**Countertop stir-fry robot for public canteens**

**Who and why**
- Municipal catering services run many small kitchens in schools, clinics and care homes. Staff change often, and few are trained cooks.
- They need an automatic electric stir-fry cooker that heats, stirs and seasons to a recipe, with one attendant beside it.
- Purchase is by framework tender: 3,000 machines a year, maintained by the buyers' own technicians.

**What it must do**
- Cook a 1 kg batch, stirring at up to 60 turns a minute.
- Add three liquids separately, each at 5 mL/s or more.
- Keep four portions of solid ingredients ready: two of 0.8 L and two of 0.4 L.
- Leave the pan open from above within 5 s of a command.
- Let the attendant carry the food away in the pan with one hand (40 N on the handle).

**Limits**
- Space, with everything that projects or moves but without the mains cord: 650 mm wide, 700 mm deep, 700 mm high.
- Mass: 25 kg at most.
- Supply: single phase, 220 V, 16 A; 3,500 W in all.
- Kitchen air of 5 to 40 °C with greasy steam. Spills on top; wiped with a wet cloth, never hosed.

**Safety**
- A hand caught under any moving part: 140 N at most, wherever it is.
- An empty pan left at full power: below 350 °C.
- IEC 60335-1 and IEC 60335-2-36.

**Cleaning and service**
- Pan, stirrer, splash protection and ingredient containers come off without tools.
- The stirring motor can be changed with hand tools while the machine stays on the counter.

**Design reasoning**

**A kilogram in a pan that leaves the machine**

Loose stir-fry weighs about 0.5 kg/L, so a batch is 2 L. On a floor of 250 mm it lies 2 L / 0.049 m² = 41 mm deep, half the height of an 81 mm wall. That gives a pan 292 mm across its rim.

The supply allows 3,500 W / 220 V = 15.9 A. I give 3,200 W to the heat, which brings 1 kg from 5 to 80 °C in about 3.8 × 75 / 3.2 = 89 s, losses aside. A radiant element would go on heating an emptied pan after switch-off. Induction stops at once, so I take a bought inverter and a flat 216 mm coil.

A tilted drum of the same 292 mm would mix without a stirrer. But the attendant carries the food away in the vessel, so a hot drum would have to uncouple from its drive, and the coil would have to follow a turning wall. A still pan on a flat hob simply lifts off. It stands on 4 mm glass-ceramic, 11 mm above the coil. Its base has 4 mm of aluminium between two 1 mm skins of 430 steel, which spreads the heat and keeps the floor flat.

**Reaching the whole floor**

One paddle on a central shaft pushes the food round in the same rings. I use a disc with two forks that turn on their own spindles. Each has a 21-tooth planet on a fixed 91-tooth sun, so, seen from the disc, it turns 4.33 times per turn of the disc. The spindles stand 56.2 mm out and the blades reach 52 mm further: 108 mm, on a floor that is flat to 111 mm. The silicone blades bend 0.5 mm against the pan, which takes up error in height.

The stirring gearmotor gives 3.5 N m. Per radian of the disc, a blade's outer end moves up to 0.056 + 5.33 × 0.052 = 0.33 m, so it still pushes with 3.5 / 0.33 = 11 N, against a batch that weighs 9.8 N. At 60 rpm that is 22 W from a 40 W motor. For a piece that jams at the 7 N m peak I allow 65 N on one fork, 129 mm in front of two 6000 bearings whose centres are 8 mm apart. That loads each with about 65 × 129 / 8 = 1,050 N, within their static rating of nearly 2 kN. Wider spacing would help them but lengthen the head. If that whole torque reached the pan, a lug in a deck catch would hold it with 7 / 0.146 = 48 N.

**Getting the head out of the way**

A column could lift the head straight up and stay under 700 mm. The head would still cover the pan, drip into it and block the ingredients. A hinge behind the pan turns it upright instead, 192 mm from hinge to stirrer axis. At 30°/s, 90° takes 3 s.

The arm's weight gives 3.3 N m when level, and a light spring adds 0.4 N m. The 24 V worm gearmotor gives 8 N m, and a friction coupling slips at 12 N m. The worm locks itself, so there is no brake.

Driven rigidly, the head could press a hand at the ring's rear edge, 50 mm from the hinge, with (12 + 3.7) / 0.05 = 314 N. So the motor lifts the arm through two bushes against the jaws of a dog, with 20° of free travel. Over the last 20° the head sinks by itself: 3.7 / 0.05 = 74 N at that edge. The spring gives 0.9 N m with the head up, where weight alone would not start it down.

When shut, a hardened 8 mm pin rests on an M5 screw with about 3.7 / 0.0242 = 153 N. A sixth of a turn of that screw moves the blades 1 mm. The 12 mm shaft runs in two 6001 bearings, which this hardly loads.

Three 3 mm steel brackets carry arm and motor on one 6 mm plate. Each has a round hole for one dowel and a slot for the other, so hole spacing cannot jam it. The hinge is set up on the bench and bolted to the deck from above, into a channel that takes its moment to the side walls.

**Spatter, liquids and boxes**

A closed lid would stew the food. An open ring, 284 mm across with six windows, stops spatter and lets steam out. It holds by a quarter-turn bayonet.

Three peristaltic pumps are rated at 6 mL/s each. Their steel pipes end over a window, 108 mm from the stirrer axis. Outside, the hoses hang in free loops with slack, because hoses cut to the straight distance would pull tight as the arm turns. All hose joints inside the base lie in a steel tub that drains outward through a hatch.

Four automatic tippers would add four drives and have to throw food across the deck. An attendant is there anyway, so the head opens, the display prompts, and a box is emptied by hand. The boxes lean 8° outward in a tray.

**Making 3,000 a year**

Shell, panels and brackets are laser-cut and bent, which needs no large press tools. The shell is 1 mm 304. Clinch nuts in it are hardened stainless, since plain ones are no harder than the sheet.

Shapes with ribs, seats and bosses earn moulds: PA6-GF30 for the arm's skins, covers, housing and sun; PPS-GF40 for hob well and stirring disc; PPSU for the ring. Planets and the disc's hub are sintered. Shafts and bearing housings are turned, since their seats must be round and run true.

**Wiring, assembly, service**

The stirrer's cable runs inside the arm, loops below the barrel and enters the deck through a split gland that passes its plug. Mains parts are wired on the open chassis with the rear panel screwed on. Leads to the shell are long enough for the chassis to hang 160 mm lower while they are plugged in. Two rear fans draw air out, one of them along the inverter's heat sink; a third blows on the coil.

To change the stirring motor, I take off the disc and the motor cover, unplug the motor, and undo four long screws through holes in the sun gear.

**Check against the brief**

- Batch and stirring: 1 kg and 60 rpm, met by the sums above; mixing to be tested.
- Liquids: the pumps are rated at 6 mL/s each, against 5. With oil at 5 °C in 3 mm bores that isn't shown: the flow has to be measured, and bores or pumps enlarged if it falls short.
- Portions: about 1.1 L and 0.5 L, met.
- Opening: 3 s, or 3.7 s if the drive first takes up all 20° of play. The time is met, but the raised blades still stand over the rear 75 mm of the 292 mm pan, and can drip there. A hinge further back has to be worked out, or the buyer asked whether this is open enough; that answer isn't in yet.
- Carrying: the handle is laid out for 40 N. To be tested, with the 1 mm deck when someone leans on the handle.
- Space: 563 mm wide and 616 mm deep over pan handle and hose loops, 614 mm high with the head up. Met for the machine itself; the containers for the three liquids stand outside it, fed in at the rear.
- Mass: 17.5 kg estimated; even 20 kg would pass. Met, to be weighed.
- Supply: 3,200 W for heat and about 110 W for the rest make 15.0 A in normal cooking. If every 24 V load reaches its limit at once, 9.9 A × 24 V = 238 W takes about 265 W from the mains. So the inverter is limited to 3,200 W: 3,200 + 265 = 3,465 W and 15.8 A, met by these sums. At 3,300 W it would heat a batch 3 s sooner, but make 3,565 W and 16.2 A. The limit spares only 35 W and takes the power factor as 1, so power and current are still to be measured.
- Environment: seals and drains are in place; spills and grease to be tested. The heat sink should run some 45 K over the room, so 85 °C in a 40 °C kitchen, also to be tested.
- Caught hand: missed near the hinge, and under a dropped head. If something holds the head more than 20° up, the current-limited motor adds an estimated 3.9 N m to the arm's 3.6. The ring's rear edge, then 58 mm from the hinge, presses with 7.5 / 0.058 = 130 N. But a hand on the front edge of the hinge cover, 37 mm from the axis, takes 7.5 / 0.037 = 203 N from the arm. At the ring's front it is 23 N. A fail-safe sensor on the dog must stop the motor within the 20° of play when the arm no longer follows; that leaves 3.7 / 0.037 = 100 N.
- Empty pan: the 200 °C cut-out sits under the glass and lags, so I estimate 290 °C in the pan. To be tested.
- Standards: shell, rear panel and chassis are earthed; both standards to be tested.
- Cleaning: pan, tray and boxes lift off; a knurled nut frees the disc with its forks, then the ring turns off. Met, wherever the forks stop: the nut is only 7 mm thick, so under a fork bar it has 8 mm and needs 6 to leave the thread. With nut and thread each 3 mm longer it would need 9 mm and have 5.
- Motor change: met by the steps above; the 7 mm screw heads pass the sun gear's 7.4 mm holes.

Some margins are thin. A head lifted by hand and dropped falls 20° with about 1.3 J, an estimated 215 N on a fork leg that yields near 238 N. That could hurt a hand, so a one-way damper at the hinge must keep the blow under 140 N, even at the hinge cover, where weight and spring alone press with 100 N. The motor must lower the head slowly enough for it to follow; damper and speed have to be worked out and tested. Only weight and spring hold the head down, so a jammed piece that pushes a blade toward the front with more than 3.7 / 0.121 = 31 N lifts it; the whole batch weighs 9.8 N. The 65 N allowed for a jam would do so, so a lower torque limit for the stirrer must be worked out before release. The lift spring's estimated fatigue margin is only 4%, so it needs thicker wire and more coils, or an endurance test that proves it. The stirrer's clip has 0.05 mm to spare in its groove, so perhaps one bearing pair in six will need selecting.

The model that follows has neither this damper nor the sensor on the dog, whose kind, place and leads have to be worked out too. Both must be in before its release.

design.py (build123d, millimetres) builds the pieces and their assembly, and ends with product, the parts list, where each made piece names the folder of its shop programs. Its other words: bodies: what moves as one, the first standing still; joins: how the copies of a body hold; joints: a tree, each at 0 in the pose drawn; flexible: thin and springy; stops: copies that meet at the end of a range; couples: gears, screws, belts and cables; springs: their two ends; cables: drawn only; order: each copy with the way it comes from, and how far; show: about six seconds of the product at work; bends: pressed aside as the other moves; yearly: how many are made in a year; spec: the ratings, loads, sizes and flows of such a product; turn: leaves its place by turning; drives: what moves each axis; tools: tool points with their payload; tolerances: datums, sizes and fits that matter, by piece. Part 1 of 4:

FILE: design.py
"""Countertop stir-fry robot: induction base, flip-up arm, planetary stirring head and ingredient boxes."""

import functools
import math

from build123d import *


# ---- Shell: x = 0 runs through the pan's centre, y = 0 is the front face
LEFT, STEP, RIGHT = -168, 164, 317
DEPTH, OVERHANG, LIP = 515, 30, 15
SKIRT, BROW, DECK, RUN = 22, 79, 170, 82
SHEET, BEND, SOFT_BEND, NOSE_BEND = 1, 1.5, 2.5, 7
BROW_LIP, SLIT, SEAM = 7, 1, 0.3
SLOPE = math.degrees(math.atan2(DECK - BROW, RUN))
UNDER = DECK - SHEET
SIDE_FLANGE, REAR_FLANGE, REAR_INSET = 22, 18, 11
CHASSIS_T, CHASSIS_INSET = 2.5, 6
FOOT_Z = SKIRT - CHASSIS_T
FEET = [(x, y) for x in (LEFT + 33, RIGHT - 33) for y in (36, DEPTH - 30)]
CHASSIS_SCREW_INSET, CHASSIS_SCREW_Y = 14, (90, 260, 430)
CHASSIS_SCREWS = [(x, y) for x in (LEFT + CHASSIS_SCREW_INSET, RIGHT - CHASSIS_SCREW_INSET) for y in CHASSIS_SCREW_Y]
REAR_SCREW_Z = (45, 135)
REAR_SCREWS = [(x, z) for x in (LEFT + REAR_INSET, RIGHT - REAR_INSET) for z in REAR_SCREW_Z]
PANEL_FOOT, PANEL_BROW, PANEL_INSET = 18, 14, 24  # the rear panel's two flanges
PANEL_SCREWS = [(x, DEPTH - 9) for x in (-110, 10, 130, 250)]

# ---- Console: x and the distance up the slope
GLASS_X, KEYS_X, PANEL_S, PANEL_T = (-160, 87), (88, 150), (5, 117), 1.5
SCREEN = (165, 100, 6)  # 7-inch module
SCREEN_AT = (sum(GLASS_X) / 2, sum(PANEL_S) / 2 + 2)
KEYS_AT = (sum(KEYS_X) / 2, sum(PANEL_S) / 2)
ROCKER_KEYS = [(-17, 38), (7, 38)]
ROUND_KEYS = [(-17, 14), (7, 14), (-5, -9), (19, -9), (-19, -23), (-5, -23), (9, -23), (-5, -37), (19, -37)]
KEY_D, KEY_PROUD = 11, 1.5
KEYMAT, KEYMAT_LAP, KEYMAT_SQUEEZE, KEY_STANDOFF, KEY_SWITCH = (56, 94), 2.2, 0.8, 6, 3.1  # the Omron B3FS-1000P is 3.1 high
KEY_BOARD, KEY_SOCKET, KEY_SCREWS = (78, 100), (-33, 0), [(x, s) for x in (-34, 34) for s in (-30, 30)]
BOARD_T = 1.6

# ---- Axes
HINGE_Y, HINGE_Z, REACH = 426, 279, 192
PAN_Y = HINGE_Y - REACH
FACE_Y = -18  # the carrier's face, from the lift axis; head sizes run back from it
SHUT, OVER_OPEN, STOP_SPARE = 90, 2, 2
OVERRUN = 20  # the lift's drive runs on so far without pushing, if the head lands on something; a head that is let go falls no further

# ---- Pan and hob
PAN_Z, PAN_T, PAN_RIM, PAN_HIGH = 157, 1, 146, 81
PAN_HEEL, PAN_CORNER, PAN_LEAN, PAN_FLARE = 125, 16, 10, 9
CORE_R, CORE_T = 108, 4  # aluminium between two like skins: it spreads the heat and keeps the floor flat
HANDLE_TURN, HANDLE_T, HANDLE_PAD = 228, 6.5, 3
HANDLE_SPINE = [(132, 58), (148, 69), (170, 80), (194, 89), (247, 98), (310, 103), (361, 104)]
GRIP_ROWS = [(194, 21, 83, 95), (220, 25, 83, 99), (247, 28, 83, 104), (280, 30, 84, 107), (310, 29, 86, 108)]
THUMB_PAD, THUMB_PAD_W, THUMB_PAD_T = (174, 190), 10, 2
RIVET_TURN, RIVET_Z = 8.5, 50
PAN_LUG_W, PAN_LUG_Z, PAN_LUG_RIVET_Z = 12, 17.5, (34, 44)
CATCH_R, CATCH_TURN, CATCH_T, CATCH_MOUTH, CATCH_HIGH = 146, 120, 2, 56, 42  # keeps the pan from turning
HOB_R, HOB_GLASS, WELL_WALL, WELL_FLANGE, WELL_LEDGE = 131, (250, 4), 3, 149, 116
GLASS_BED, GLASS_SQUEEZE = 2, 0.5
WELL_STUD_R, WELL_STUDS = 142, 12
SEAT_FLANGE_R, SEAT_FLANGE_T, SEAT_REBATE = HOB_R + 2.5, 1.5, 1.2  # the seat's flange is squeezed by a fifth
COIL_Z, COIL_T, COIL_R, COIL_EYE = 137, 4, 108, 22
FORMER_T, FORMER_EAR_R, FERRITE, FERRITE_R, FERRITES = 2.5, 124, (70, 15, 5), 68, 6
SENSOR_CAP, SENSOR_SPRING = 3, 8

# ---- Tray and boxes
TRAY_AT, TRAY, TRAY_END, TRAY_SIDE, TRAY_WALL, TRAY_FOOT, TRAY_GRIP = (235, 254), (136, 366), 32, 25, 2, 1.5, 10
BOX_LEAN, BOX_X, BOX_Z, BOX_W, BOX_WALL = 8, 232, 185, 108, 2
LARGE_BOX, NARROW_BOX = (110, 121, 106), (55, 111, 98)  # length, rim, low wall
BOX_GAP, BOX_STOP = 5, 8
TRAY_RIBS = (-168, -56, 56, 168)
NARROW_Y = [TRAY_AT[1] + side * (NARROW_BOX[0] + BOX_GAP) / 2 for side in (-1, 1)]
LARGE_Y = [TRAY_AT[1] + side * (NARROW_BOX[0] + LARGE_BOX[0] / 2 + 1.5 * BOX_GAP) for side in (-1, 1)]

# ---- Hinge: from the lift axis
WALL, DRAFT = 2.5, 1
COVER_R, COVER_LEFT, COVER_RIGHT, COVER_GAP, COVER_EDGE, COVER_DRAFT, APRON = 36, -143, 62.5, 35, 8, 0.6, -17
COVER_BAND, COVER_STEP, CAP_T = 40, 0.6, 1.5
COVER_SCREWS = [(-22, -75), (22, -75)]
CAP_SCREWS = [(0, 30), (0, -75)]
FRAME_T, FRAME_IN, FRAME_HALF, BRACKET_X = 3, 36, 31.5, -95
GASKET_T, SPACER = 2, (5.3, 9, 1.6)  # the bolts clamp steel spacers, which leave the gasket squeezed by a fifth
SOLE_X, SOLE_T = (-100, 62), 6  # the plate that holds the three brackets in line
SOLE_BOLTS = [(x, y) for x in (-64, 54.5) for y in (-24, 24)]
FRAME_OUT = FRAME_IN + FRAME_T
SOLE_Z = DECK + SPACER[2] - HINGE_Z
FRAME_Z = SOLE_Z + SOLE_T
BOLT_X, BOLT_Y, DOWEL_Y, DOWEL, FOOT_SPARE = (-21, 21, -80), (-19, 19), (-8, 8), (4, 8), 10  # left, right and motor bracket
BRACKET_BOLTS, DOWELS = [[(x, y) for x in BOLT_X for y in ys] for ys in (BOLT_Y, DOWEL_Y)]
DOWEL_SLOT = 5  # a bracket's front dowel places it; the rear one only squares it, in a slot this long
CABLE_HOLES, CABLE_HOLE = (-52, 0), 17
BEAM_T, BEAM_HALF, BEAM_DEEP = 1.5, 35, 28
LIFT_SHAFT, LIFT_SHAFT_X, LIFT_CLIP = 12, (-71, 61), (8, 1)
KEY, KEY_DEEP, KEYS = 4, 2.5, [(-63.5, 12), (0, 25)]  # DIN 6885 keys: middle, length
HOUSING_LONG, HOUSING_D, HOUSING_FLANGE, HOUSING_PCD, HOUSING_SPIGOT = 18, 34, 47, 41, 25
HOUSING_TURNS = (10, 170, 270)  # clear of the stop pin's sweep
LIFT_MOTOR_X, LIFT_PILOT, LIFT_LEAD_Z, LIFT_MOTOR_SCREWS = -116, 16, -58, [(y, z) for y in (-14, 14) for z in (11, -29)]
COUPLING_X, COUPLING_D, COUPLING_SCREW = (-90, -70), 42, -83
DOG_R, DOG_HUB, DOG_T, DOG_SHIM, BUSH_R, BUSH = 20.5, 10, 12, (12.05, 16, 0.5), 16.5, (5, 12, 8)
PIN_R, PIN_TURN, PIN_D, PIN_X, PIN_LONG = 28, 60, 8, 7, 45  # hardened stop and spring pin
STOP_AT, STOP_LUG_W, STOP_LUG_T, STOP_LUG_Z = (47, -26.5), 10, 5, -25  # the screw that sets the working height
MAGNET_TURN, SWITCH_LEAD = 225, 6  # a switch trips 8 degrees before the magnet faces it, so 2 before the end of travel
SWITCH_TURNS = (MAGNET_TURN - SWITCH_LEAD, MAGNET_TURN + SHUT + SWITCH_LEAD)
SPRING_R, SPRING_WIRE, SPRING_PITCH, SPRING_COILS, SPRING_X, SPRING_LEGS, SPRING_END = 20, 2, 2.3, 4, 45, (20, 42), 225
POST_D, POST_LONG, POST_OUT = 7, 18, 35

# ---- Arm: from the lift axis
ARM_HALF, BARREL_R, ARM_EDGE = 33, 35, 3
ARM_FRONT, ARM_KNEE, ARM_ROOT = 11.5, 108, (-8, 30)
BLOCK_HALF, BLOCK = 22, [(-14, -14, 2), (25, -14, 1), (25, 34, 1), (4, 34, 3), (-14, 15, 3)]
PLATE_Y, PLATE_T, PLATE_FOOT = 25, 5, 5
PLATE_SCREWS = [(-13, 14), (13, 14), (0, 27)]
SHELL_SCREWS = [(14, -5), (18, REACH)]
PIPE_X, PIPE_D, PIPE_BEND, PIPE_IN, PIPE_OUT, PIPE_Y = (-10, 0, 10), 5, 10, 43, 84, (44, 19.5, 1)
PIPE_THREAD, PIPE_UNION = 7, (9.5, 19)  # a union on each rear end grips the hose under a cap nut
PIPE_SEAL, PIPE_SEAL_FLANGE, PIPE_SEAL_Y = (32, 10, 8), 2.5, (12, 30)
INDEX_R = 56

# ---- Head: z runs back from the carrier's face
MODULE, SUN_TEETH, PLANET_TEETH, BACKLASH, GEAR_Z = 1, 91, 21, 0.12, (15, 23)
MESH_PLAY = 0.2  # room for the moulded sun's scatter and its growth when hot
PLANET_R = MODULE * (SUN_TEETH + PLANET_TEETH) / 2 + MESH_PLAY
CARRIER_R, CARRIER_T, BOSS_D, BOSS_FRONT, BOSS_LONG = 71.5, 3, 24, -12, 13
SQUARE, SQUARE_Z, INSERT_D, INSERT_FLANGE, INSERT_Z = 8.4, 8.8, 15, 20, (3.2, 6.4)  # the shaft's square and the carrier's steel hub
NUT_RING, NUT_RING_SEAT = (15, 1.5), (19.2, 1.15)
SKIRT_R, RIM_PRESS = 68.6, 0.4
CARRIER_SEAT, SPINDLE_BEARINGS, SPINDLE_SEAL = (18.96, 6), (-7.5, 7), (10, 19, 4)  # press seats of the 698 bearings
CASE_R, CASE_Z, CASE_FLANGE, LUG_R, LUG_W, LUG_Z = 72, (6.5, 29), 80, 81, 14, 11
CASE_SCREW_R, CASE_SCREW_TURNS = 24, (30, 150, 270)
HUB_Z, HUB_NOSE, HUB_D, PILOT_D = (17.5, PLATE_Y - FACE_Y), 42, 56, 25
MOTOR_PCD, MOTOR_Z = 35, PLATE_Y + PLATE_T - FACE_Y
MOTOR_COVER_D, MOTOR_COVER_END, MOTOR_COVER_BAND = 52, 123, 10
MOTOR_LONG, MOTOR_REAR_SCREWS = 70, [(-10, 0), (10, 0)]
RING_R, RING_LIP, RING_T, RING_DOME = 142, -14, 3.4, [(142, -11), (112, 10.5), (80, 26.4)]
DETENT_HIGH, DETENT_RAMP, DETENT_WIDE, BRIDGE_SWEEP, BRIDGE_SLOT = 0.8, 25, 14.4, 44, 1.5
RING_COLLAR, RING_RIDGE, WINDOW_R, WINDOWS, SPOKE = 73, (84, 17.5), (98, 126), 6, 20
RING_STOP, RING_RAMP = 3, (6, 1)
NUT_D, NUT_T = 26, 7  # so thin that it leaves its thread even under a fork's bar
FORK_Z, FORK_T, FORK_HALF, FORK_W, FORK_TURN = -15, 3, 46, 20, 1.5 * 360 / PLANET_TEETH
LEG_W, LEG_LEAN, TIP_LEAN, LEG_KNEE, TIP_W, TIP_T, TIP_FROM = 16, 8, 28, 60, 24, 6, 45
TIP_PRESS = 0.5  # the blades bend this far against the pan
LIP_LONG, LIP_LEAN = 11, 45  # the free end of a blade leans further, so that it slides either way round
TOOL_LONG = HINGE_Z - PAN_Z - PAN_T + TIP_PRESS + FACE_Y + FORK_Z
NOSE_D, NOSE_FLATS, NOSE_PLAY, NOSE_PILOT, FORK_WASHER = 13, 10, 0.1, (7, 1.5), (5.3, 9, 0.6)
CLIP_T, CLIP_SLIDE, CLIP_EYE = 2, 11, 10.5

# ---- Inside the base
CONTROLLER, CONTROLLER_AT, STANDOFF = (170, 100), (-55, 115), 8
CONTROLLER_SCREWS = [(x, y) for x in (-80, 80) for y in (-45, 45)] + [(5, 25)]
SOCKETS = {"inverter": (-56, 43), "open": (-28, 43), "shut": (-16, 43), "index": (-4, 43), "fan 1": (6, 43), "fan 2": (14, 43), "fan 3": (22, 43),
           "pan sensor": (33, 42), "relay": (44, 42), "lift": (57, 43), "pump 1": (79, 32), "pump 2": (79, 21), "pump 3": (79, 10),
           "supply": (76, -22), "stirrer": (20, -8), "display": (-44, -43), "keys": (-26, -43)}
SUPPLY, SUPPLY_AT, SUPPLY_BAY, SUPPLY_SCREWS = (62, 220, 31), (215, 215), 14, [(0, -75), (0, 75)]
SINK_X, SINK_Y, SINK_HIGH, SINK_FINS, SINK_FOOT = (-138, -60), (285, 445), 84, 9, 4
SINK_SCREWS = [(-66, 305), (-66, 415)]
INVERTER_AT, INVERTER, INVERTER_STANDOFF = (16, 355), (136, 170), 12
INVERTER_SCREWS = [(x, y) for x in (-55, 60) for y in (-78, 78)]
TRANSISTOR_Y, TRANSISTOR_Z = (325, 355, 385), 60
FAN_X, FAN_Z, FAN, FAN_T, FAN_PITCH, COIL_FAN_AT = (-98, 20), 76, 92, 25, 82.5, (32, 220)
SINK_TOP, DUCT_X, DUCT_Y = SKIRT + SINK_HIGH, (SINK_X[0] - 2, SINK_X[1] + 4), (SINK_Y[0], DEPTH - SHEET - FAN_T - 0.3)
SCREEN_FILTER_AT, SCREEN_FILTER, SCREEN_FILTER_PITCH = (-75, 225), 120, 105
FILTER_AT, RELAY_AT, TERMINAL_AT = (128, 378), (128, 275), (118, 468)
GLAND_AT, MAINS_SWITCH_AT, FUSE_AT = (118, 42), (128, 118), (90, 118)
SPLASH_X, SPLASH_Y, SPLASH_Z = (150, 294), 463, (38, 166)
PUMP_X, PUMP_Z, PUMP_EARS, PUMP_PORT = (176, 222, 268), 68, [(-18, 21), (18, -21)], (9, 13)
HATCH_X, HATCH_Z, HATCH_LAP = (153, 291), (SPLASH_Z[0] + SHEET, 124), (6, 11.5)
HATCH_SCREWS = [(x, z) for x in (199, 245) for z in (HATCH_Z[0] - 7, HATCH_Z[1] + 7)]
HOSE_D, HOSE_BORE, HOSE_BEND, INLET_Z = 6, 4, 15, 143
INLET_X, HOSE_X = [[x + side * PUMP_PORT[0] for x in PUMP_X[::-1]] for side in (-1, 1)]
HOSE_Y = SPLASH_Y + SHEET + PUMP_PORT[1]
EARTH_CHASSIS, EARTH_REAR, EARTH_BEAM = (76, 478), (88, 70), (88, HINGE_Y)

TIGHT = 0.02  # interference of bearings and pins in metal
CLEAR = {3: 3.4, 4: 4.5, 5: 5.5, 6: 6.6, 8: 9}
PITCH = {3: 0.5, 4: 0.7, 5: 0.8, 6: 1, 8: 1.25}
CLINCH = {3: (4.2, 6.3, 1.5), 4: (5.4, 7.9, 2), 5: (6.4, 8.7, 2), 6: (8.7, 11, 4)}  # shank, body, height
BASE = (Align.CENTER, Align.CENTER, Align.MIN)
CUT = Mode.SUBTRACT
X, Y, Z = Vector(1, 0, 0), Vector(0, 1, 0), Vector(0, 0, 1)


# ---------------------------------------------------------------- sketch and feature helpers
def sin(angle):
    return math.sin(math.radians(angle))


def cos(angle):
    return math.cos(math.radians(angle))


def tan(angle):
    return math.tan(math.radians(angle))


def polar(r, angle):
    return r * cos(angle), r * sin(angle)


def around(r, count, start=0):
    return [polar(r, start + 360 * k / count) for k in range(count)]


def shifted(points, by):
    return [(x + by[0], y + by[1]) for x, y in points]


def corner(before, at, after, r):
    """Start, middle and end of the arc that rounds a corner."""
    a, b = (before - at).normalized(), (after - at).normalized()
    half = a.get_angle(b) / 2
    return at + a * (r / tan(half)), at + (a + b).normalized() * (r / sin(half) - r), at + b * (r / tan(half))


def outline(points, plane=Plane.XY):
    """A closed sketch through (u, v) or (u, v, corner radius)."""
    at = [Vector(p[0], p[1]) for p in points]
    corners = [corner(at[k - 1], at[k], at[(k + 1) % len(at)], p[2]) if len(p) > 2 and p[2] else (at[k],) for k, p in enumerate(points)]
    edges = []
    for this, following in zip(corners, corners[1:] + corners[:1]):
        if len(this) == 3:
            edges.append(Edge.make_three_point_arc(*this))
        if (following[0] - this[-1]).length > 1e-6:
            edges.append(Edge.make_line(this[-1], following[0]))
    return plane * Face(Wire(edges))


def strip_sides(points, t):
    """Both faces of a bent strip. The points (u, v, inside radius) lie on one face, the metal to their left."""
    at = [Vector(p[0], p[1]) for p in points]
    normals = [Z.cross((b - a).normalized()) for a, b in zip(at, at[1:])]
    near, far = [], []
    for k, p in enumerate(points):
        a, b = normals[max(k - 1, 0)], normals[min(k, len(normals) - 1)]
        q = at[k] + (a + b) * (t / (1 + a.dot(b)))
        r = p[2] if len(p) > 2 else 0
        radii = (0, 0) if not r else (r + t, r) if a.cross(b).Z > 0 else (r, r + t)
        near.append((p[0], p[1], radii[0]))
        far.append((q.X, q.Y, radii[1]))
    return near, far


def strip(points, t, plane=Plane.XY):
    near, far = strip_sides(points, t)
    return outline(near + far[::-1], plane)


def prism(sketch, way, start, end, mode=Mode.ADD):
    """Extrudes a sketch from start to end along a direction."""
    return extrude(sketch.moved(Location(way * start)), end - start, dir=way, mode=mode)


def turned(points, mode=Mode.ADD):
    """Revolves (radius, z) or (radius, z, corner radius) about Z."""
    return revolve(outline(points, Plane.XZ), Axis.Z, mode=mode)


def rod(d, z0, z1, at=((0, 0),), mode=Mode.ADD, on=Plane.XY, end_d=None):
    """Round bosses or holes from z0 to z1 of a plane; end_d gives them draft."""
    with Locations(*[on.location * Pos(x, y, z0) for x, y in at]):
        if end_d:
            return Cone(d / 2, end_d / 2, z1 - z0, align=BASE, mode=mode)
        return Cylinder(d / 2, z1 - z0, align=BASE, mode=mode)


def slab(xs, ys, zs, mode=Mode.ADD, on=Plane.XY):
    with Locations(on.location * Pos(sum(xs) / 2, sum(ys) / 2, sum(zs) / 2)):
        return Box(abs(xs[1] - xs[0]), abs(ys[1] - ys[0]), abs(zs[1] - zs[0]), mode=mode)


def span(size, middle=0):
    return middle - size / 2, middle + size / 2


def rounded(xs, ys, r, plane=Plane.XY):
    return outline([(xs[0], ys[0], r), (xs[1], ys[0], r), (xs[1], ys[1], r), (xs[0], ys[1], r)], plane)


def tapped(d, thread, depth, places):
    """Blind tapped holes that run down each place's z."""
    core = (d - PITCH[d]) / 2
    section = outline([(0, 0), (d / 2, 0), (d / 2, -thread), (core, -thread), (core, -depth), (0, -depth - core * tan(31))], Plane.XZ)
    with Locations(*places):
        add(Solid.revolve(section, 360, Axis.Z), mode=CUT)


def facing(origin, z_dir, x_dir=None):
    return Plane(origin=origin, z_dir=z_dir, x_dir=x_dir).location


def gear_outline(teeth, start=0):
    """A 20 degree involute wheel with one tooth at the angle start."""
    pitch_r = MODULE * teeth / 2
    base_r, root_r, tip_r = pitch_r * cos(20), pitch_r - 1.25 * MODULE, pitch_r + MODULE

    def involute(r):
        a = math.acos(min(base_r / r, 1))
        return math.degrees(math.tan(a) - a)

    def flank(r, angle, side):
        half = 90 / teeth - math.degrees(BACKLASH / 2 / pitch_r) + involute(pitch_r) - involute(r)
        return Vector(*polar(r, angle + side * half))

    foot_r, edges = max(base_r, root_r), []
    for k in range(teeth):
        angle = start + 360 * k / teeth
        for side in (-1, 1):
            edges.append(Edge.make_three_point_arc(*[flank(r, angle, side) for r in (foot_r, pitch_r, tip_r)]))
            if foot_r > root_r:
                edges.append(Edge.make_line(flank(root_r, angle, side), flank(foot_r, angle, side)))
        edges.append(Edge.make_line(flank(tip_r, angle, -1), flank(tip_r, angle, 1)))
        edges.append(Edge.make_line(flank(root_r, angle, 1), flank(root_r, angle + 360 / teeth, -1)))
    return Face(Wire(edges))


SLOPE_PLANE = Plane(origin=(0, 0, BROW), x_dir=X, z_dir=(0, -sin(SLOPE), cos(SLOPE)))
FRONT_VIEW = Plane.XZ  # u = x, v = z; its own z runs toward -y
SIDE_VIEW = Plane.YZ  # u = y, v = z; its own z runs toward +x


# ---------------------------------------------------------------- shell
REAR_LIP = [(DEPTH + OVERHANG, DECK - LIP), (DEPTH + OVERHANG, DECK, BEND)]
CONSOLE_SECTION = [*REAR_LIP, (RUN, DECK, SOFT_BEND), (0, BROW, SOFT_BEND), (0, SKIRT)]
BAY_SECTION = [*REAR_LIP, (0, DECK, NOSE_BEND), (0, SKIRT)]
CHEEK_END, CHEEK_FOOT = RUN + 4, BROW - 4
WELL_SCREWS = around(WELL_STUD_R, WELL_STUDS, 15)


def make_top_shell():
    """Deck, console and front from one blank; the seam under the glass is welded and ground."""
    with BuildPart() as shell:
        prism(strip(CONSOLE_SECTION, SHEET, SIDE_VIEW), X, LEFT, STEP)
        prism(strip(BAY_SECTION, SHEET, SIDE_VIEW), X, STEP, RIGHT)
        slab((STEP - SLIT, STEP), (-1, CHEEK_END), (CHEEK_FOOT, DECK + 1), CUT)
        slab((LEFT - 1, STEP - SLIT), (BROW_LIP, BROW_LIP + SEAM), (-2, 1), CUT, SLOPE_PLANE)
        slab(span(SCREEN[0] + 1, SCREEN_AT[0]), span(SCREEN[1] + 1, SCREEN_AT[1]), (-2, 1), CUT, SLOPE_PLANE)
        prism(rounded(span(KEYMAT[0] + 1, KEYS_AT[0]), span(KEYMAT[1] + 1, KEYS_AT[1]), 3, SLOPE_PLANE), SLOPE_PLANE.z_dir, -2, 1, CUT)
        rod(2 * HOB_R, UNDER, DECK, [(0, PAN_Y)], CUT)
        rod(4, UNDER, DECK, shifted(WELL_SCREWS, (0, PAN_Y)), CUT)  # flush-head studs
        rod(CLEAR[6], UNDER, DECK, shifted(SOLE_BOLTS, (0, HINGE_Y)), CUT)
        rod(CABLE_HOLE, UNDER, DECK, [(x, HINGE_Y) for x in CABLE_HOLES], CUT)
        rod(8.3, UNDER, DECK, [(x, HOSE_Y) for x in HOSE_X], CUT)
    return shell.part


def side_plate(section, x, way):
    """A side wall inside the top shell's section at x, with flanges that point the given way."""
    turn, back, ear = BEND + SHEET, DEPTH - SHEET, DECK - LIP
    inside = strip_sides(section, SHEET)[1]
    web = [*inside, (SHEET + 3, SKIRT), (SHEET + 3, SKIRT + turn + 1), (SHEET + 5, SKIRT + turn + 1), (SHEET + 5, SKIRT + turn),
           (back - turn - 1, SKIRT + turn), (back - turn - 1, SKIRT + turn + 1), (back - turn, SKIRT + turn + 1),
           (back - turn, ear - 2), (back - turn - 1, ear - 2), (back - turn - 1, ear)]
    floor = [(x, SKIRT + turn + 1), (x, SKIRT, BEND), (x + way * SIDE_FLANGE, SKIRT)]
    rear = [(x + way * REAR_FLANGE, back), (x, back, BEND), (x, back - turn - 1)]
    with BuildPart() as side:
        prism(outline(web, SIDE_VIEW), X, min(x, x + way * SHEET), max(x, x + way * SHEET))
        prism(strip(floor[::way], SHEET, FRONT_VIEW), Y, SHEET + 5, back - turn - 1)
        prism(strip(rear[::way], SHEET), Z, SKIRT + turn + 1, ear - 2)
        rod(CLINCH[4][0], SKIRT, SKIRT + SHEET, [(x + way * CHASSIS_SCREW_INSET, y) for y in CHASSIS_SCREW_Y], CUT)
        rod(CLINCH[4][0], -back, SHEET - back, [(x + way * REAR_INSET, z) for z in REAR_SCREW_Z], CUT, FRONT_VIEW)
    return side.part


def make_left_side():
    return side_plate(CONSOLE_SECTION, LEFT, 1)


def make_right_side():
    return side_plate(BAY_SECTION, RIGHT, -1)


def make_cheek():
    """Closes the step between the console and the bay."""
    with BuildPart() as cheek:
        prism(outline([(0, CHEEK_FOOT), (5, CHEEK_FOOT), (CHEEK_END, DECK - 5), (CHEEK_END, DECK), (0, DECK, NOSE_BEND + SHEET)], SIDE_VIEW), X, STEP - SLIT, STEP)
    return cheek.part


def make_display():
    with BuildPart() as display:
        prism(rounded(GLASS_X, PANEL_S, 1), Z, 0, PANEL_T)
        slab(span(SCREEN[0], SCREEN_AT[0]), span(SCREEN[1], SCREEN_AT[1]), (-SCREEN[2], 0))
        slab(span(90, SCREEN_AT[0]), span(50, SCREEN_AT[1]), (-SCREEN[2] - 4, -SCREEN[2]))  # driver board
        slab(span(14, SCREEN_AT[0]), span(6, SCREEN_AT[1]), (-SCREEN[2] - 10, -SCREEN[2] - 4))  # keyed socket
    return display.part


def rocker_outline(d):
    (x0, s), (x1, _) = ROCKER_KEYS
    return rounded((x0 - d / 2, x1 + d / 2), span(d, s), d / 2)


def make_key_panel():
    with BuildPart() as panel:
        prism(rounded(span(KEYS_X[1] - KEYS_X[0]), span(PANEL_S[1] - PANEL_S[0]), 1), Z, 0, PANEL_T)
        rod(KEY_D + 0.6, 0, PANEL_T, ROUND_KEYS, CUT)
        prism(rocker_outline(KEY_D + 3.6), Z, 0, PANEL_T, CUT)
    return panel.part


def make_keymat():
    """Eleven keys on a web; each has a plunger over its switch. The key board squeezes its shoulder against the shell."""
    floor, web = -SHEET - KEY_STANDOFF, 1.2
    with BuildPart() as mat:
        prism(rounded(span(KEYMAT[0]), span(KEYMAT[1]), 3), Z, floor, 0)
        prism(rounded(span(KEYMAT[0] + 2 * KEYMAT_LAP), span(KEYMAT[1] + 2 * KEYMAT_LAP), 3 + KEYMAT_LAP), Z, floor, KEYMAT_SQUEEZE - SHEET)
        prism(rounded(span(KEYMAT[0] - 4), span(KEYMAT[1] - 4), 1), Z, floor, -web, CUT)
        prism(rocker_outline(KEY_D + 3), Z, 0, PANEL_T + 0.3)
        rod(KEY_D, 0, PANEL_T + KEY_PROUD, ROUND_KEYS + ROCKER_KEYS)
        fillet(mat.edges().group_by(Axis.Z)[-1], 1)
        rod(4, floor + KEY_SWITCH + 0.2, -web, ROUND_KEYS + ROCKER_KEYS)
    return mat.part


def make_foot():
    with BuildPart() as foot:
        turned([(0, 0), (17, 0, 1.5), (18, FOOT_Z), (4, FOOT_Z), (4, FOOT_Z + 12), (0, FOOT_Z + 12)])
    return foot.part


# ---------------------------------------------------------------- pan: z = 0 under its floor, the handle along +x
def pan_r(z):
    return PAN_HEEL + z * tan(PAN_LEAN)


PAN_KNEE = PAN_HIGH - 7.5
PAN_SECTION = [(0, 0), (PAN_HEEL, 0, PAN_CORNER - PAN_T), (pan_r(PAN_KNEE), PAN_KNEE, PAN_FLARE), (PAN_RIM, PAN_HIGH - 1.1)]
BASE_SECTION = [(0, -CORE_T - PAN_T), (CORE_R + BEND + PAN_T, -CORE_T - PAN_T, BEND), (CORE_R + BEND + PAN_T, 0)]
PAN_LUG_TURN = CATCH_TURN - HANDLE_TURN


def on_pan_wall(turn, z):
    return Rot(0, 0, turn) * facing((pan_r(z), 0, z), (cos(PAN_LEAN), 0, -sin(PAN_LEAN)))


RIVETS = [on_pan_wall(side * RIVET_TURN, RIVET_Z) for side in (-1, 1)]
LUG_RIVETS = [on_pan_wall(PAN_LUG_TURN, z) for z in PAN_LUG_RIVET_Z]


def make_pan():
    with BuildPart() as pan:
        revolve(strip(PAN_SECTION, PAN_T, Plane.XZ), Axis.Z)
        for place in RIVETS + LUG_RIVETS:
            rod(4.1, -4, 1, mode=CUT, on=Plane(place))
    return pan.part


def make_pan_core():
    with BuildPart() as core:
        rod(2 * CORE_R, -CORE_T, 0)
    return core.part


def make_pan_base():
    """The magnetic skin under the core. The press that bonds the three layers hot leaves them one plate; its rim is then welded to the pan."""
    with BuildPart() as base:
        revolve(strip(BASE_SECTION, PAN_T, Plane.XZ), Axis.Z)
    return base.part


def make_pan_lug():
    """Riveted to the pan's far side; its finger drops into the catch on the deck and takes the stirring torque."""
    top, end = PAN_LUG_RIVET_Z[1] + 7, CATCH_R + 8
    with BuildPart() as lug:
        prism(strip([(pan_r(top), top), (pan_r(PAN_LUG_Z), PAN_LUG_Z, HANDLE_PAD), (end, PAN_LUG_Z)], HANDLE_PAD, FRONT_VIEW), Y, *span(PAN_LUG_W))
        prism(rounded((100, end), span(PAN_LUG_W), 3), Z, 0, top + 1, Mode.INTERSECT)
        for z in PAN_LUG_RIVET_Z:
            rod(4.2, 0, HANDLE_PAD, mode=CUT, on=Plane(on_pan_wall(0, z)))
    return lug.part


def make_pan_catch():
    """Stands on edge behind the pan. Its V turns a pan that is set down up to 8 degrees aside into the slot."""
    slot, mouth, floor = PAN_LUG_W / 2 + 0.5, CATCH_MOUTH / 2, PAN_Z + PAN_LUG_Z - DECK - 1.5
    half = [(mouth + 2, 0), (mouth + 2, CATCH_HIGH, 1), (mouth, CATCH_HIGH, 1), (slot, floor + 5, 5), (slot, floor, 1)]
    with BuildPart() as catch:
        prism(outline([*half, *[(-p[0], *p[1:]) for p in half[::-1]]]), Z, 0, CATCH_T)
    return catch.part


def pan_cone(more=0):
    return Solid.make_cone(pan_r(0) + more / cos(PAN_LEAN), pan_r(130) + more / cos(PAN_LEAN), 130)


def spine(lift, to_z):
    """The handle's side view from its middle line, raised by lift, to the level to_z."""
    line = Edge.make_spline([Vector(d, 0, z + lift) for d, z in [(120, 49), *HANDLE_SPINE, (400, 104)]])
    a, b = line @ 0, line @ 1
    ends = [b, Vector(b.X, 0, to_z), Vector(a.X, 0, to_z), a]
    return Face(Wire([line, *[Edge.make_line(p, q) for p, q in zip(ends, ends[1:])]]))


@functools.cache
def make_handle(drilled=True):
    start, end, tip = GRIP_ROWS[0][0], GRIP_ROWS[-1][0], HANDLE_SPINE[-1][0]
    half = [(125, 30), (143, 30, 12), (180, 8, 25), (end, 8), (end, 13), (tip, 12, 11)]
    with BuildPart() as pad:
        add(pan_cone(HANDLE_PAD))
        prism(outline([(-30, 80), (-30, RIVET_Z - 10, 9), (30, RIVET_Z - 10, 9), (30, 80)], SIDE_VIEW), X, 110, 160, Mode.INTERSECT)
    with BuildPart() as handle:
        prism(spine(-HANDLE_T / 2, 130), Y, -35, 35)
        prism(outline([(end, 110), (end, 91), (end + 20, 92, 5), (end + 32, 110)], FRONT_VIEW), Y, -35, 35)
        prism(outline([*half, *[(p[0], -p[1], *p[2:]) for p in half[::-1]]]), Z, 0, 120, Mode.INTERSECT)
        prism(outline([(144, -19, 3), (172, 0, 3), (144, 19, 3)]), Z, 0, 120, CUT)
        prism(rounded((tip - 19, tip - 6), span(9), 4.5), Z, 0, 120, CUT)
        add(pad.part)
        prism(spine(HANDLE_T / 2, 140), Y, -40, 40, CUT)
        add(pan_cone(), mode=CUT)
        for place in RIVETS * drilled:
            rod(4.1, -1, HANDLE_PAD + 1, mode=CUT, on=Plane(place))
    return handle.part


def make_grip():
    with BuildPart() as grip:
        loft([rounded(span(wide), (low, high), 0.42 * (high - low), SIDE_VIEW.offset(d)) for d, wide, low, high in GRIP_ROWS])
        add(make_handle(), mode=CUT)
    return grip.part


def make_thumb_pad():
    with BuildPart() as pad:
        prism(spine(HANDLE_T / 2 + THUMB_PAD_T, 0), Y, *span(THUMB_PAD_W + 2))
        prism(rounded(THUMB_PAD, span(THUMB_PAD_W), 4), Z, 0, 120, Mode.INTERSECT)
        prism(spine(HANDLE_T / 2, 0), Y, -40, 40, CUT)
    return pad.part


def make_pan_seat():
    """A silicone ring that centres the pan; its flange is the gasket between deck and well."""
    top, low = DECK + 3, UNDER - SEAT_FLANGE_T
    bore = pan_r(top - PAN_Z) + 0.4
    with BuildPart() as seat:
        turned([(bore, low), (SEAT_FLANGE_R, low), (SEAT_FLANGE_R, UNDER), (HOB_R - 0.3, UNDER), (HOB_R - 0.4, top, 1), (bore + 0.1, top, 1)])
    return seat.part


# ---------------------------------------------------------------- tray and boxes
def tray_body():
    with BuildPart() as body:
        extrude(rounded(span(TRAY[0]), span(TRAY[1]), 2, Plane.XY.offset(TRAY_FOOT)), TRAY_END - TRAY_FOOT, taper=-1.5)
    return body.part


def tray_floor(x):
    return BOX_Z - DECK - (x + TRAY_AT[0] - BOX_X) * tan(BOX_LEAN)


def under_floor(drop=0):
    return Solid.extrude(outline([(-100, -10), (100, -10), *[(x, tray_floor(x) - drop) for x in (100, -100)]], FRONT_VIEW.offset(250)), Y * 500)


def tray_room():
    """All that the core half fills: the inside, and what lies above the low side walls."""
    with BuildPart() as room:
        extrude(rounded(span(TRAY[0] - 2 * TRAY_WALL), span(TRAY[1] - 2 * TRAY_WALL), 1, Plane.XY.offset(TRAY_FOOT)), TRAY_END, taper=-1.5)
        add(under_floor(), mode=CUT)
        inner = TRAY[1] / 2 - TRAY_WALL - 2
        prism(outline([(-inner, TRAY_SIDE), (inner, TRAY_SIDE), (inner + 0.4, TRAY_END + 1), (-inner - 0.4, TRAY_END + 1)], SIDE_VIEW), X, -150, 150)
    return room.part


def make_tray():
    """Its floor slopes from side to side, so a box stands wherever it is set down, and leans on a low rail."""
    stop = BOX_X - TRAY_AT[0] + BOX_W / 2 / cos(BOX_LEAN)
    low, lean = tray_floor(stop), BOX_STOP * tan(BOX_LEAN + DRAFT)
    with BuildPart() as hollow:
        extrude(rounded(span(TRAY[0] - 3), span(TRAY[1] - 3), 1, Plane.XY.offset(TRAY_FOOT)), TRAY_SIDE, taper=0.6)
        add(under_floor(TRAY_WALL), mode=Mode.INTERSECT)
    with BuildPart() as ribs:  # they carry the floor and are the feet
        for y in TRAY_RIBS:
            extrude(rounded(span(TRAY[0] - 16), span(1.1, y), 0), TRAY_SIDE, taper=-0.6)
        add(under_floor(TRAY_WALL / 2), mode=Mode.INTERSECT)
    with BuildPart() as tray:
        add(tray_body())
        prism(rounded(span(70), span(TRAY[1] + 2 * TRAY_GRIP), 6), Z, TRAY_END - TRAY_WALL, TRAY_END)
        add([tray_room(), hollow.part], mode=CUT)
        add(ribs.part)
        prism(outline([(stop, low - 1), (stop + lean + 1.1, low - 1), (stop + lean + 1, low + BOX_STOP), (stop + lean, low + BOX_STOP), (stop, low)], FRONT_VIEW),
              Y, *span(TRAY[1] - TRAY_WALL))
    return tray.part


def box_rim(size, ears):
    """What lies above a box's rim, seen from the front."""
    _, rim, low = size
    right = BOX_W / 2
    if ears:
        line = [(13, rim, 6), (20, rim + 12, 6), (39, rim + 12, 6), (44, rim - 2, 4), (48, rim - 4, 3), (right - 2, low, 2)]
    else:
        line = [(43, rim, 10), (right - 2, low, 2)]
    return Solid.extrude(outline([(-150, rim), *line, (150, low), (150, 200), (-150, 200)], FRONT_VIEW.offset(150)), Y * 300)


def box_body(size, wall=0):
    with BuildPart() as body:
        extrude(rounded(span(BOX_W - 2 * wall), span(size[0] - 2 * wall), 8 - wall, Plane.XY.offset(wall)), 140, taper=-DRAFT)
        fillet(body.edges().group_by(Axis.Z)[0], 5 - wall)
    return body.part


def ingredient_box(size, ears):
    with BuildPart() as box:
        add(box_body(size))
        prism(rounded((40, BOX_W / 2 + 5), span(size[0] - 14), 2), Z, size[2] - BOX_WALL, size[2] + 1)  # finger lip
        add(box_body(size, BOX_WALL), mode=CUT)
        add(box_rim(size, ears), mode=CUT)
    return box.part


def make_large_box():
    return ingredient_box(LARGE_BOX, True)


def make_narrow_box():
    return ingredient_box(NARROW_BOX, False)


# ---------------------------------------------------------------- hinge covers: about the lift axis, drawn along x
def arch(rim, end, r, floor, edge):
    way = X if end > rim else -X
    with BuildPart() as body:
        section = outline([(-r, floor), (r, floor), (r, r, r), (-r, r, r)], SIDE_VIEW.offset(rim))
        extrude(section if section.normal_at().dot(way) > 0 else -section, abs(end - rim), taper=COVER_DRAFT)
        if edge > 0:
            fillet(body.faces().sort_by(Axis((0, 0, 0), way))[-1].edges().sort_by(Axis.Z)[1:], edge)
    return body.part


COVERS = {"left": (-COVER_GAP, COVER_LEFT, COVER_R, COVER_EDGE, BRACKET_X - FRAME_T),
          "right": (-ARM_HALF, COVER_RIGHT, COVER_R + COVER_STEP, 0, FRAME_OUT)}  # rim, end, radius, edge, screw seat
COVER_FLOOR, CAP_BOSS = DECK + 0.2 - HINGE_Z, 9.8


def cover_wells(which):
    """The screw wells in a cover's end wall and, on the right, the pilot holes for the cap."""
    _, end, _, _, seat = COVERS[which]
    way = 1 if end > 0 else -1
    wide = 6.4 + 2 * abs(end - seat) * tan(0.5)
    wells = [Solid.make_cone(3.2, wide / 2, abs(end - seat) - WALL + 0.5, Plane((seat + way * WALL, y, z), z_dir=X * way)) for y, z in COVER_SCREWS]
    return wells + [Solid.make_cone(1.25, 1.15, CAP_BOSS, Plane((end, y, z), z_dir=-X)) for y, z in CAP_SCREWS if way > 0]


def arm_notch():
    """The right cover's opening for the arm; two aprons stay under the barrel."""
    return Solid.extrude(outline([(-60, APRON - 2), (COVER_GAP - 1, APRON, 2), (COVER_GAP - 1, 60), (-60, 60)], FRONT_VIEW.offset(90)), Y * 180)


def hinge_cover(which):
    rim, end, r, edge, seat = COVERS[which]
    way = 1 if end > 0 else -1
    with BuildPart() as cover:
        add(arch(rim, end, r, COVER_FLOOR, edge))
        if which == "left":
            add(arch(rim, rim - COVER_BAND, r + COVER_STEP, COVER_FLOOR, 0))
            add(arch(rim + 1, end + WALL, r - WALL, COVER_FLOOR - 5, edge - WALL), mode=CUT)
        else:  # open at its end, but for a bridge that carries the screw wells
            add(arch(rim - 1, end + 1, r - WALL, COVER_FLOOR - 5, 0), mode=CUT)
            prism(outline([(-r + 1.5, -90), (r - 1.5, -90), (r - 1.5, -60), (-r + 1.5, -60)], SIDE_VIEW), X, end - WALL, end)
            rod(7.6, end - CAP_BOSS, end, CAP_SCREWS, on=SIDE_VIEW, end_d=7.9)
            add(arm_notch(), mode=CUT)
        for y, z in COVER_SCREWS:
            rod(10.2, 0, abs(end - seat) - 1, on=Plane((seat, y, z), z_dir=X * way), end_d=10.2 + 2 * abs(end - seat) * tan(0.6))
        add(cover_wells(which), mode=CUT)
        rod(CLEAR[3], seat - 3, seat + 3, COVER_SCREWS, CUT, SIDE_VIEW)
    return cover.part


def make_left_cover():
    return hinge_cover("left")


def make_right_cover():
    return hinge_cover("right")


def make_cover_cap():
    """Closes the right cover; with it off, a spanner reaches the stop screw."""
    rim, end, r, *_ = COVERS["right"]
    lean = (end - rim) * tan(COVER_DRAFT)
    r, floor = r - lean, COVER_FLOOR + lean
    with BuildPart() as cap:
        prism(outline([(-r, floor), (r, floor), (r, r, r), (-r, r, r)]), Z, 0, CAP_T)
        rod(CLEAR[3], 0, CAP_T, CAP_SCREWS, CUT)
    return cap.part


# ---------------------------------------------------------------- arm shells: about the lift axis, parted at x = 0
@functools.cache
def arm_body(side, wall=0):
    r, half = BARREL_R - wall, ARM_HALF - wall
    lean = math.degrees(math.atan2(ARM_FRONT - ARM_ROOT[0], ARM_KNEE - ARM_ROOT[1]))
    with BuildSketch(SIDE_VIEW) as section:
        Circle(r)
        Polygon((r, 0), (r, REACH + 50), (ARM_FRONT + wall, REACH + 50), (ARM_FRONT + wall, ARM_KNEE - wall * tan(lean / 2)),
                (ARM_ROOT[0] - ARM_ROOT[1] * tan(lean) + wall / cos(lean), 0), align=None)
        fillet(section.vertices().sort_by_distance((*ARM_ROOT, 0))[0], 8 + wall)
        fillet(section.vertices().sort_by_distance((ARM_FRONT, ARM_KNEE, 0))[0], 40 + wall)
    face = section.sketch.face()
    with BuildPart() as body:
        extrude(face if face.normal_at().X * side > 0 else -face, ARM_HALF + 2, taper=DRAFT)
        prism(outline([(-half, -50), (half, -50), (half, REACH + half, half), (-half, REACH + half, half)], FRONT_VIEW), Y, -50, 50, Mode.INTERSECT)
        if not wall:
            flank = body.faces().sort_by(Axis((0, 0, 0), X * side))[-1]
            crown = body.faces().filter_by(GeomType.CYLINDER).sort_by(Axis.Z)[-1]
            fillet([e for e in flank.edges() + crown.edges() if abs(e.center().X) > 1 and not (abs(e.center().Z - REACH) < 0.1 and e.length < 30)], ARM_EDGE)
    return body.part


def shell_wells(side):
    """Recesses in an arm shell's flank: for its two screws and, on the left, for the magnet."""
    wells = [Solid.make_cone(3.2, 3.4, ARM_HALF + 1 - seat, Plane((side * seat, y, z), z_dir=X * side)) for (y, z), seat in zip(SHELL_SCREWS, SHELL_SEATS)]
    magnet = Solid.make_cylinder(2.55, 2, Plane((-ARM_HALF + 1.4, *polar(PIN_R, MAGNET_TURN)), z_dir=-X))
    return wells + [magnet] * (side < 0)


SHELL_SEATS = (BLOCK_HALF + WALL, HUB_D / 2 + 2)


def arm_shell(side):
    """Openings are notches in the parting face, so the mould needs no slides."""
    on = Plane(origin=(0, 0, 0), x_dir=Y, z_dir=X)
    front, rear, rib = (ARM_FRONT - 1, ARM_FRONT + WALL + 2), (BARREL_R - WALL - 2, BARREL_R + 1), HUB_D / 2 + 0.3

    def notch(wide, high, z, ys):
        low, top = span(high, z)
        prism(outline([(-side, low - 0.3), (side * wide / 2, low, 1), (side * wide / 2, top, 1), (-side, top + 0.3)], FRONT_VIEW), Y, *ys, CUT)

    with BuildPart() as shell:
        add(arm_body(side))
        add(arm_body(side, WALL), mode=CUT)
        for (y, z), foot, d in zip(SHELL_SCREWS, (BLOCK_HALF, HUB_D / 2 - 1), (10, 8.6)):  # screw bosses
            rod(d, 0, ARM_HALF - 2 - foot, on=Plane((side * foot, y, z), z_dir=X * side), end_d=d + 0.4)
        for z in (62, ARM_KNEE + 8):  # ribs beside the arm plate's edge
            prism(outline([(side * rib, z - 0.7), (side * (ARM_HALF - 2), z - 0.8), (side * (ARM_HALF - 2), z + 0.8), (side * rib, z + 0.7)], FRONT_VIEW),
                  Y, ARM_FRONT + 2 if z > ARM_KNEE else 2, BARREL_R - 2)
        add(shell_wells(side), mode=CUT)
        rod(CLEAR[3], -40, 40, SHELL_SCREWS, CUT, on)
        rod(LIFT_SHAFT + 1, -40, 40, mode=CUT, on=on)
        if side > 0:
            rod(PIN_D + 0.4, 0, 40, [polar(PIN_R, PIN_TURN)], CUT, on)
        rod(HUB_D, -PLATE_Y, -front[1] + 1.2, [(0, REACH)], CUT, FRONT_VIEW)
        rod(HUB_D + 0.3, -front[1] + 1.2, -front[0], [(0, REACH)], CUT, FRONT_VIEW)
        rod(MOTOR_COVER_D + 0.3, -rear[1], -rear[0], [(0, REACH)], CUT, FRONT_VIEW)
        rod(10, BARREL_R - 5, BARREL_R + 1, mode=CUT, on=Plane((0, 0, 0), x_dir=X, z_dir=(0, *polar(1, MAGNET_TURN))))  # cable way
        notch(14, 18, REACH - INDEX_R, front)
        notch(PIPE_SEAL[0] - 0.6, PIPE_SEAL[1] - 0.9, PIPE_IN, rear)
        notch(PIPE_SEAL[0] - 0.6, PIPE_SEAL[1] - 0.9, PIPE_OUT, (0, 14))
    return shell.part


def make_left_arm_shell():
    return arm_shell(-1)


def make_right_arm_shell():
    return arm_shell(1)

# ---------------------------------------------------------------- head: z runs back from the carrier's face, +y toward the hinge
MOTOR_COVER_Z, MOTOR_END = MOTOR_Z + 0.5, MOTOR_Z + MOTOR_LONG
MOTOR_COVER_SEAT = MOTOR_END + 2


def motor_cover_wells():
    return [Solid.make_cone(3.1, 3.2, MOTOR_COVER_END - MOTOR_COVER_SEAT, Plane((*at, MOTOR_COVER_SEAT))) for at in MOTOR_REAR_SCREWS]


def make_motor_cover():
    """Screwed to the motor's rear, so that cover and motor come off with the arm left on the machine."""
    r, band = MOTOR_COVER_D / 2, MOTOR_COVER_END - MOTOR_COVER_BAND
    neck = r - (band - MOTOR_COVER_Z) * tan(0.6)
    with BuildPart() as cover:
        turned([(r - 2, MOTOR_COVER_Z), (r, MOTOR_COVER_Z), (neck, band), (neck - 0.5, band), (neck - 0.6, MOTOR_COVER_END, 5), (0, MOTOR_COVER_END),
                (0, MOTOR_COVER_END - 2), (neck - 2.6, MOTOR_COVER_END - 2, 3)])
        rod(9.6, MOTOR_END, MOTOR_COVER_END - 1, MOTOR_REAR_SCREWS, end_d=9.8)
        add(motor_cover_wells(), mode=CUT)
        rod(CLEAR[3], MOTOR_END, MOTOR_COVER_END, MOTOR_REAR_SCREWS, CUT)
    return cover.part


def lug_windows():
    """The openings behind the two lugs, through which the mould forms their backs."""
    return [Solid.make_loft([rounded((side * (CASE_R - inward), side * 100), span(LUG_W + more), 0, Plane.XY.offset(z)).outer_wire()
                             for z, inward, more in ((LUG_Z, 0.1, 0.4), (CASE_Z[1] + 1, 0.45, 1.2))], True) for side in (-1, 1)]


def make_head_housing():
    """A slot frees part of the flange as a spring; its ramped bump drops into a notch of the ring, and lets go at about 2 N m."""
    front, back = CASE_Z
    face, half, run = back - WALL, DETENT_WIDE / 2, DETENT_HIGH / tan(DETENT_RAMP)
    slot = rounded((CASE_R + 0.3, CASE_R + 0.3 + BRIDGE_SLOT), (face, back), 0, Plane.XZ).rotate(Axis.Z, 270 - BRIDGE_SWEEP / 2)
    with BuildPart() as housing:
        turned([(CASE_R - WALL + 0.1, front), (CASE_R, front), (CASE_R + 0.3, back - WALL), (CASE_FLANGE, back - WALL), (CASE_FLANGE, back),
                (HUB_NOSE / 2 + 0.05, back), (HUB_NOSE / 2 + 0.05, back - WALL), (CASE_R - WALL - 0.2, back - WALL, 1.5)])
        for side in (-1, 1):
            extrude(rounded(sorted((side * (CASE_R - 1), side * LUG_R)), span(LUG_W), 1, Plane.XY.offset(front)), LUG_Z - front, taper=-DRAFT)
        add(lug_windows(), mode=CUT)
        revolve(slot, Axis.Z, BRIDGE_SWEEP, mode=CUT)
        prism(outline([(-half, face), (run - half, face - DETENT_HIGH), (half - run, face - DETENT_HIGH), (half, face)], FRONT_VIEW), Y, 0.6 - CASE_FLANGE, -CASE_R - 2)
        rod(CLEAR[3], back - WALL, back, [polar(CASE_SCREW_R, a) for a in CASE_SCREW_TURNS], CUT)
    return housing.part


PLANETS = [(0, -PLANET_R), (0, PLANET_R)]
MAGNET_POST, POST_END = (INDEX_R, 0), CASE_Z[1] - WALL - 1.5


FRONT_SEAT = SPINDLE_BEARINGS[0] + CARRIER_SEAT[1]


def insert_flange():
    return outline([(*at, 1.5) for at in around(INSERT_FLANGE / 2 / cos(30), 6)])


def insert_bore():
    return rounded(span(SQUARE + 0.1), span(SQUARE + 0.1), 1)


def make_carrier_hub(bored=True):
    """Moulded into the carrier. It takes the torque from the shaft's square, and the nut clamps it to the square's shoulder."""
    with BuildPart() as hub:
        rod(INSERT_D, 0, SQUARE_Z)
        prism(insert_flange(), Z, *INSERT_Z)
        if bored:
            prism(insert_bore(), Z, 0, SQUARE_Z, CUT)
    return hub.part


def make_carrier(stock=None):
    """stock: what the mould leaves in a seat for boring, at its mouth and at its floor."""
    mouth_d, floor_d = [CARRIER_SEAT[0] - 2 * side for side in stock] if stock else (CARRIER_SEAT[0], None)
    with BuildPart() as carrier:
        rod(2 * CARRIER_R, 0, CARRIER_T)
        fillet(carrier.edges().sort_by(Axis.Z)[0], 1)
        turned([(SKIRT_R - 2.3, CARRIER_T), (SKIRT_R, CARRIER_T), (SKIRT_R - 0.15, 10), (SKIRT_R - 2.15, 10)])  # carries the rim seal
        for turn in (0, 60, 120):  # ribs
            with Locations(Rot(0, 0, turn + 30)):
                add(Solid.extrude(outline([(-0.9, CARRIER_T), (0.9, CARRIER_T), (0.75, 8), (-0.75, 8)], SIDE_VIEW.offset(-67)), X * 134))
        rod(BOSS_D + 0.2, CARRIER_T, BOSS_LONG, PLANETS, end_d=BOSS_D - 0.2)
        rod(BOSS_D - 0.2, BOSS_FRONT, 0, PLANETS, end_d=BOSS_D + 0.2)  # behind the forks
        rod(27.2, CARRIER_T, SQUARE_Z - 0.3, end_d=27)
        rod(10, CARRIER_T, POST_END, [MAGNET_POST], end_d=9.2)
        add(make_carrier_hub(bored=False), mode=CUT)
        rod(NUT_RING_SEAT[0], 0, NUT_RING_SEAT[1], mode=CUT)
        for mouth, floor in ((BOSS_FRONT, FRONT_SEAT), (BOSS_LONG, SPINDLE_BEARINGS[1])):
            rod(mouth_d, 0, abs(floor - mouth), PLANETS, CUT, Plane(Z * mouth, X, Z * (floor - mouth)), floor_d)
        rod(16.4, FRONT_SEAT, BOSS_LONG, PLANETS, CUT, end_d=16.7)
        rod(3.6, CARRIER_T, POST_END - 2, [MAGNET_POST], CUT, end_d=4.1)
        rod(5.1, POST_END - 2, POST_END, [MAGNET_POST], CUT)
    return carrier.part


RIM_SEAL = [(SKIRT_R - 0.3, CARRIER_T), (SKIRT_R + 1.4, CARRIER_T), (CASE_R - 0.1, CASE_Z[0]), (CASE_R - 0.8, CASE_Z[0] + RIM_PRESS),
            (SKIRT_R + 1.3, CARRIER_T + 1.7), (SKIRT_R - 0.3, CARRIER_T + 1.7)]


def make_rim_seal():
    """Stretched onto the carrier's skirt; its lip wipes the housing's rim and shuts the gears off from the food."""
    with BuildPart() as seal:
        turned(RIM_SEAL)
    return seal.part


def dome(lift):
    return [Vector(r, 0, z - lift) for r, z in RING_DOME]


def make_ring():
    """The splash ring. Its notches pass the housing's lugs; a quarter turn up two ramps ends on two stops, with a notch over the housing's detent."""
    back, front = dome(0), dome(RING_T)
    rim = Vector(RING_R - 3, 0, front[0].Z + 2.2)
    inner = [back[2], Vector(RING_COLLAR, 0, back[2].Z), Vector(RING_COLLAR + 0.3, 0, LUG_Z + 0.1), Vector(RING_COLLAR + 3, 0, LUG_Z + 0.1),
             Vector(RING_COLLAR + 3.3, 0, front[2].Z), front[2]]
    outer = [rim, Vector(RING_R - 2.9, 0, RING_LIP), Vector(RING_R, 0, RING_LIP), back[0]]
    lines = [Edge.make_line(a, b) for chain in (inner, outer) for a, b in zip(chain, chain[1:])]
    section = Face(Wire([Edge.make_three_point_arc(*back), Edge.make_three_point_arc(front[2], front[1], rim), *lines]))
    with BuildSketch(Plane.XY.offset(RING_LIP)) as windows:
        Circle(WINDOW_R[1] + 0.3)
        Circle(WINDOW_R[0] - 0.6, mode=CUT)
        with PolarLocations(WINDOW_R[1], WINDOWS):
            Rectangle(100, SPOKE - 1, mode=CUT)
        fillet(windows.vertices(), 9)
    seat, (ridge_r, ridge_z), (ramp, drop), notch = LUG_Z + 0.1, RING_RIDGE, RING_RAMP, LUG_W / 2 + 1
    stop = outline([(RING_COLLAR + 0.3, seat), (RING_COLLAR + 0.4, seat - RING_STOP), (RING_COLLAR + 2.9, seat - RING_STOP), (RING_COLLAR + 3, seat)], Plane.XZ)
    stop_turn = math.degrees(math.asin((LUG_W / 2 + 0.3) / RING_COLLAR))
    with BuildPart() as ring:
        revolve(section, Axis.Z)
        turned([(ridge_r, ridge_z + 5), (ridge_r + 0.3, ridge_z, 0.6), (ridge_r + 2.3, ridge_z, 0.6), (ridge_r + 2.6, ridge_z + 5)])
        for side, turn in ((1, 0), (-1, 180)):
            revolve(stop.rotate(Axis.Z, turn + stop_turn), Axis.Z, 90 - stop_turn)
            prism(outline([(0, seat), (0, seat + drop * (1 + notch / ramp)), (side * (notch + ramp), seat)], FRONT_VIEW),
                  Y, *sorted((-side * (RING_COLLAR - 3), -side * (RING_COLLAR + 5))), CUT)
        for window in windows.sketch.faces():
            extrude(window, 45, taper=DRAFT, mode=CUT)
        extrude(rounded(span(2 * notch), span(2 * LUG_R + 2), 1), 30, taper=DRAFT, mode=CUT)
    return ring.part


NUT_OUTSIDE = [(NUT_D / 2 - 0.5, 0), (NUT_D / 2, 0.5), (NUT_D / 2, NUT_T - 1.5), (NUT_D / 2 - 1.5, NUT_T)]
NUT_RECESS = [(9, NUT_T), (8, NUT_T - 1), (4, NUT_T - 1)]


def make_carrier_nut():
    """Knurled and tapped M8. It is turned by hand, and the O-ring under it keeps it from working loose."""
    with BuildPart() as nut:
        turned([(4, 0), *NUT_OUTSIDE, *NUT_RECESS])
    return nut.part


# ---------------------------------------------------------------- forks: z runs from the bar toward the pan's floor
KNEE = (-FORK_W / 2 - 4 + LEG_KNEE * tan(LEG_LEAN), LEG_KNEE)


def along_leg(z, off=0):
    """The point of a leg's outer face at the height z, moved off into the metal."""
    lean = LEG_LEAN if z < LEG_KNEE else TIP_LEAN
    return KNEE[0] + (z - LEG_KNEE) * tan(lean) + off * cos(lean), z - off * sin(lean)


def nose_outline(play):
    with BuildSketch() as nose:
        Circle(NOSE_D / 2 + play)
        Rectangle(20, NOSE_FLATS + 2 * play, mode=Mode.INTERSECT)
    return nose.sketch.face()


@functools.cache
def make_fork():
    leg = [along_leg(TOOL_LONG - LIP_LONG), (*KNEE, 4), (*along_leg(0), FORK_T), (0, 0)]
    root, edge = FORK_HALF - LEG_W, FORK_W / 2
    with BuildPart() as fork:
        bar = [(FORK_HALF, edge, 6), (FORK_T - root, edge), (FORK_T - root, edge - FORK_T - 0.5), (-root, edge - FORK_T - 0.5), (-root, 0), (-FORK_HALF, 0)]
        prism(outline([*bar, *[(-p[0], -p[1], *p[2:]) for p in bar]]), Z, 0, FORK_T)
        with PolarLocations(0, 2):
            add(Solid.extrude(strip(leg, FORK_T, SIDE_VIEW.offset(root)), X * LEG_W))
        prism(nose_outline(NOSE_PLAY), Z, 0, FORK_T, CUT)
    return fork.part


def along_lip(z, off=0):
    """The same for a blade's free end."""
    y, heel = along_leg(TOOL_LONG - LIP_LONG)
    return y + (z - heel) * tan(LIP_LEAN) + off * cos(LIP_LEAN), z - off * sin(LIP_LEAN)
